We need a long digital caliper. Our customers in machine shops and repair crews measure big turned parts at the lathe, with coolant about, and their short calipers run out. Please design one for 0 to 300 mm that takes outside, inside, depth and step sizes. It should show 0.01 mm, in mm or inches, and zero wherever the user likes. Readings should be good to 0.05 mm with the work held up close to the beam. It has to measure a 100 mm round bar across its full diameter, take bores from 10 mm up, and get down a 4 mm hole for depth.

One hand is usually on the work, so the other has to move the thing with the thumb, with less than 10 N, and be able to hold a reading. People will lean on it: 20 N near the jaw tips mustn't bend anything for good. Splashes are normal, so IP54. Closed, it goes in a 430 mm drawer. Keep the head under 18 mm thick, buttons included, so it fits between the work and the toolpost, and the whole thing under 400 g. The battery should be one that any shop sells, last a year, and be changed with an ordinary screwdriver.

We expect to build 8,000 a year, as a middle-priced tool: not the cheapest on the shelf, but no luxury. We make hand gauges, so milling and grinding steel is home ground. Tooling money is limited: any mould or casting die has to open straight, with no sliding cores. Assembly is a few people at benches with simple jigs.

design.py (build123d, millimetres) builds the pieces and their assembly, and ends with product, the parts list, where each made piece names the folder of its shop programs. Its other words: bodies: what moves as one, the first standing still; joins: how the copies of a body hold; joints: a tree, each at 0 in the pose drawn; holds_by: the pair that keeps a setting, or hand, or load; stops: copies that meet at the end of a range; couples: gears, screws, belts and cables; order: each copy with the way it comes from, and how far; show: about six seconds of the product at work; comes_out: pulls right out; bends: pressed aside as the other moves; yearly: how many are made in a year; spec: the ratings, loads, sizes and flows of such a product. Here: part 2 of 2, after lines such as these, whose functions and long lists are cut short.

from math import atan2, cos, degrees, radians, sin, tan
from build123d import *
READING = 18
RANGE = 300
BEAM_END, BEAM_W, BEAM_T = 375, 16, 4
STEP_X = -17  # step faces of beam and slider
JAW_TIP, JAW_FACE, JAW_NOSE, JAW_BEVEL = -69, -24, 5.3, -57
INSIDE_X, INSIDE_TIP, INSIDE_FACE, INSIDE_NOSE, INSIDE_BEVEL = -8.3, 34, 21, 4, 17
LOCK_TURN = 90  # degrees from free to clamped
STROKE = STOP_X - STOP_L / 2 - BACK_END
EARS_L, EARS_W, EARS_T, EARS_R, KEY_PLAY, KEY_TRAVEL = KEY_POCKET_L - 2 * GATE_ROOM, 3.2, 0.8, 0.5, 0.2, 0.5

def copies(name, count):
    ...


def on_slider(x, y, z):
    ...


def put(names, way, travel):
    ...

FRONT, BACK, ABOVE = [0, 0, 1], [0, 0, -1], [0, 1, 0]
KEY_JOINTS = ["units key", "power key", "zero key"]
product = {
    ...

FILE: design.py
    "stops": [{"joint": "open", "at": -READING, "between": ["Slider-1", "Beam-1"]},
              {"joint": "open", "at": STROKE - READING, "between": ["Slider-1", "End stop-1"]},
              {"joint": "lock", "at": -LOCK_TURN, "between": ["Lock screw-1", "Gib-1"]},
              *[{"joint": key, "at": 0, "between": [copy, "Housing-1"]} for key, copy in zip(KEY_JOINTS, copies("Button", 3))]],
    "couples": [{"follows": "roller", "drive": "open", "between": ["Thumb roller-1", "Beam-1"], "friction": True}],  # it turns only while the thumb presses it on the beam
    "bends": [["Key mat-1", copy] for copy in copies("Button", 3)],

    "order": [
        put(["Slider-1"], BACK, 10),
        put(["Depth rod-1"], FRONT, 10),
        {"group": "beam", "steps": [{"put": ["Beam-1"]}, put(["Scale strip-1"], FRONT, 5), put(["Scale cover-1"], FRONT, 5)]},
        put(["@beam"], FRONT, 10),
        put(["Gib-1"], FRONT, 10),
        put(copies("Gib screw", 2), ABOVE, 10),
        put(copies("Rod screw", 2), BACK, 10),  # tightened with the jaws closed, and rod and beam standing on one flat
        put(copies("Wear strip", 2), FRONT, 5),
        {"group": "board", "steps": [{"put": ["Circuit board-1"]}, put(["Minus contact-1", "Plus contact-1"], FRONT, 5)]},
        {"group": "mat", "steps": [{"put": copies("Carbon pill", 3)}, put(["Key mat-1"], FRONT, 5)]},
        {"group": "head", "steps": [{"put": ["Housing-1"]}, put(["Window-1"], FRONT, 5), put(copies("Button", 3), BACK, 20), put(["Display-1"], BACK, 15),
                                    put(copies("Wiper", 2), BACK, 10), put(["@mat"], BACK, 15), put(["Display connector-1"], BACK, 15),
                                    put(["@board"], BACK, 15), put(copies("Board screw", 2), BACK, 15)]},
        put(["@head"], FRONT, 15),
        put(copies("Housing screw", 4), BACK, 15),
        {"group": "feed", "steps": [{"put": ["Roller support-1"]}, put(["Thumb roller-1"], ABOVE, 12)]},
        {"put": ["@feed"], "path": [[0, -1, 0], [0, 0, -12]]},
        put(copies("Support screw", 2), BACK, 12),
        put(["Lock screw-1"], ABOVE, 10),
        put(["End stop-1"], BACK, 5),
        put(copies("Stop screw", 2), BACK, 8),
        put(["Coin cell-1"], FRONT, 10),
        {"group": "lid", "steps": [{"put": ["Battery cover-1"]}, put(["O-ring-1"], BACK, 6), put(["Cell insulator-1"], BACK, 6)]},
        put(["@lid"], FRONT, 10),
        put(["Cover screw-1"], BACK, 15),
        put(["Rear label-1"], BACK, 5),
    ],
    "spec": {"size": [BEAM_END - STEP_X + READING, INSIDE_TIP - JAW_TIP, None], "grams": 330, "volts": 3, "ip": 54,
             "work": [{"drive": "open", "by": "finger", "out": "open", "travel": RANGE, "newtons": 5}],
             "loads": [{"on": "Slider-1", "newtons": 20, "way": [1, 0, 0], "at": on_slider(0, JAW_BEVEL, BEAM_T / 2)}]},
    "show": [{"move": {"open": -READING}, "seconds": 0.8},
             {"move": {"zero key": KEY_TRAVEL}, "seconds": 0.3}, {"move": {"zero key": 0}, "seconds": 0.3},
             {"move": {"open": 200}, "seconds": 2},
             {"move": {"lock": -LOCK_TURN}, "seconds": 0.5}, {"move": {"lock": 0}, "seconds": 0.5},
             {"move": {"open": 0}, "seconds": 1.6}],
}
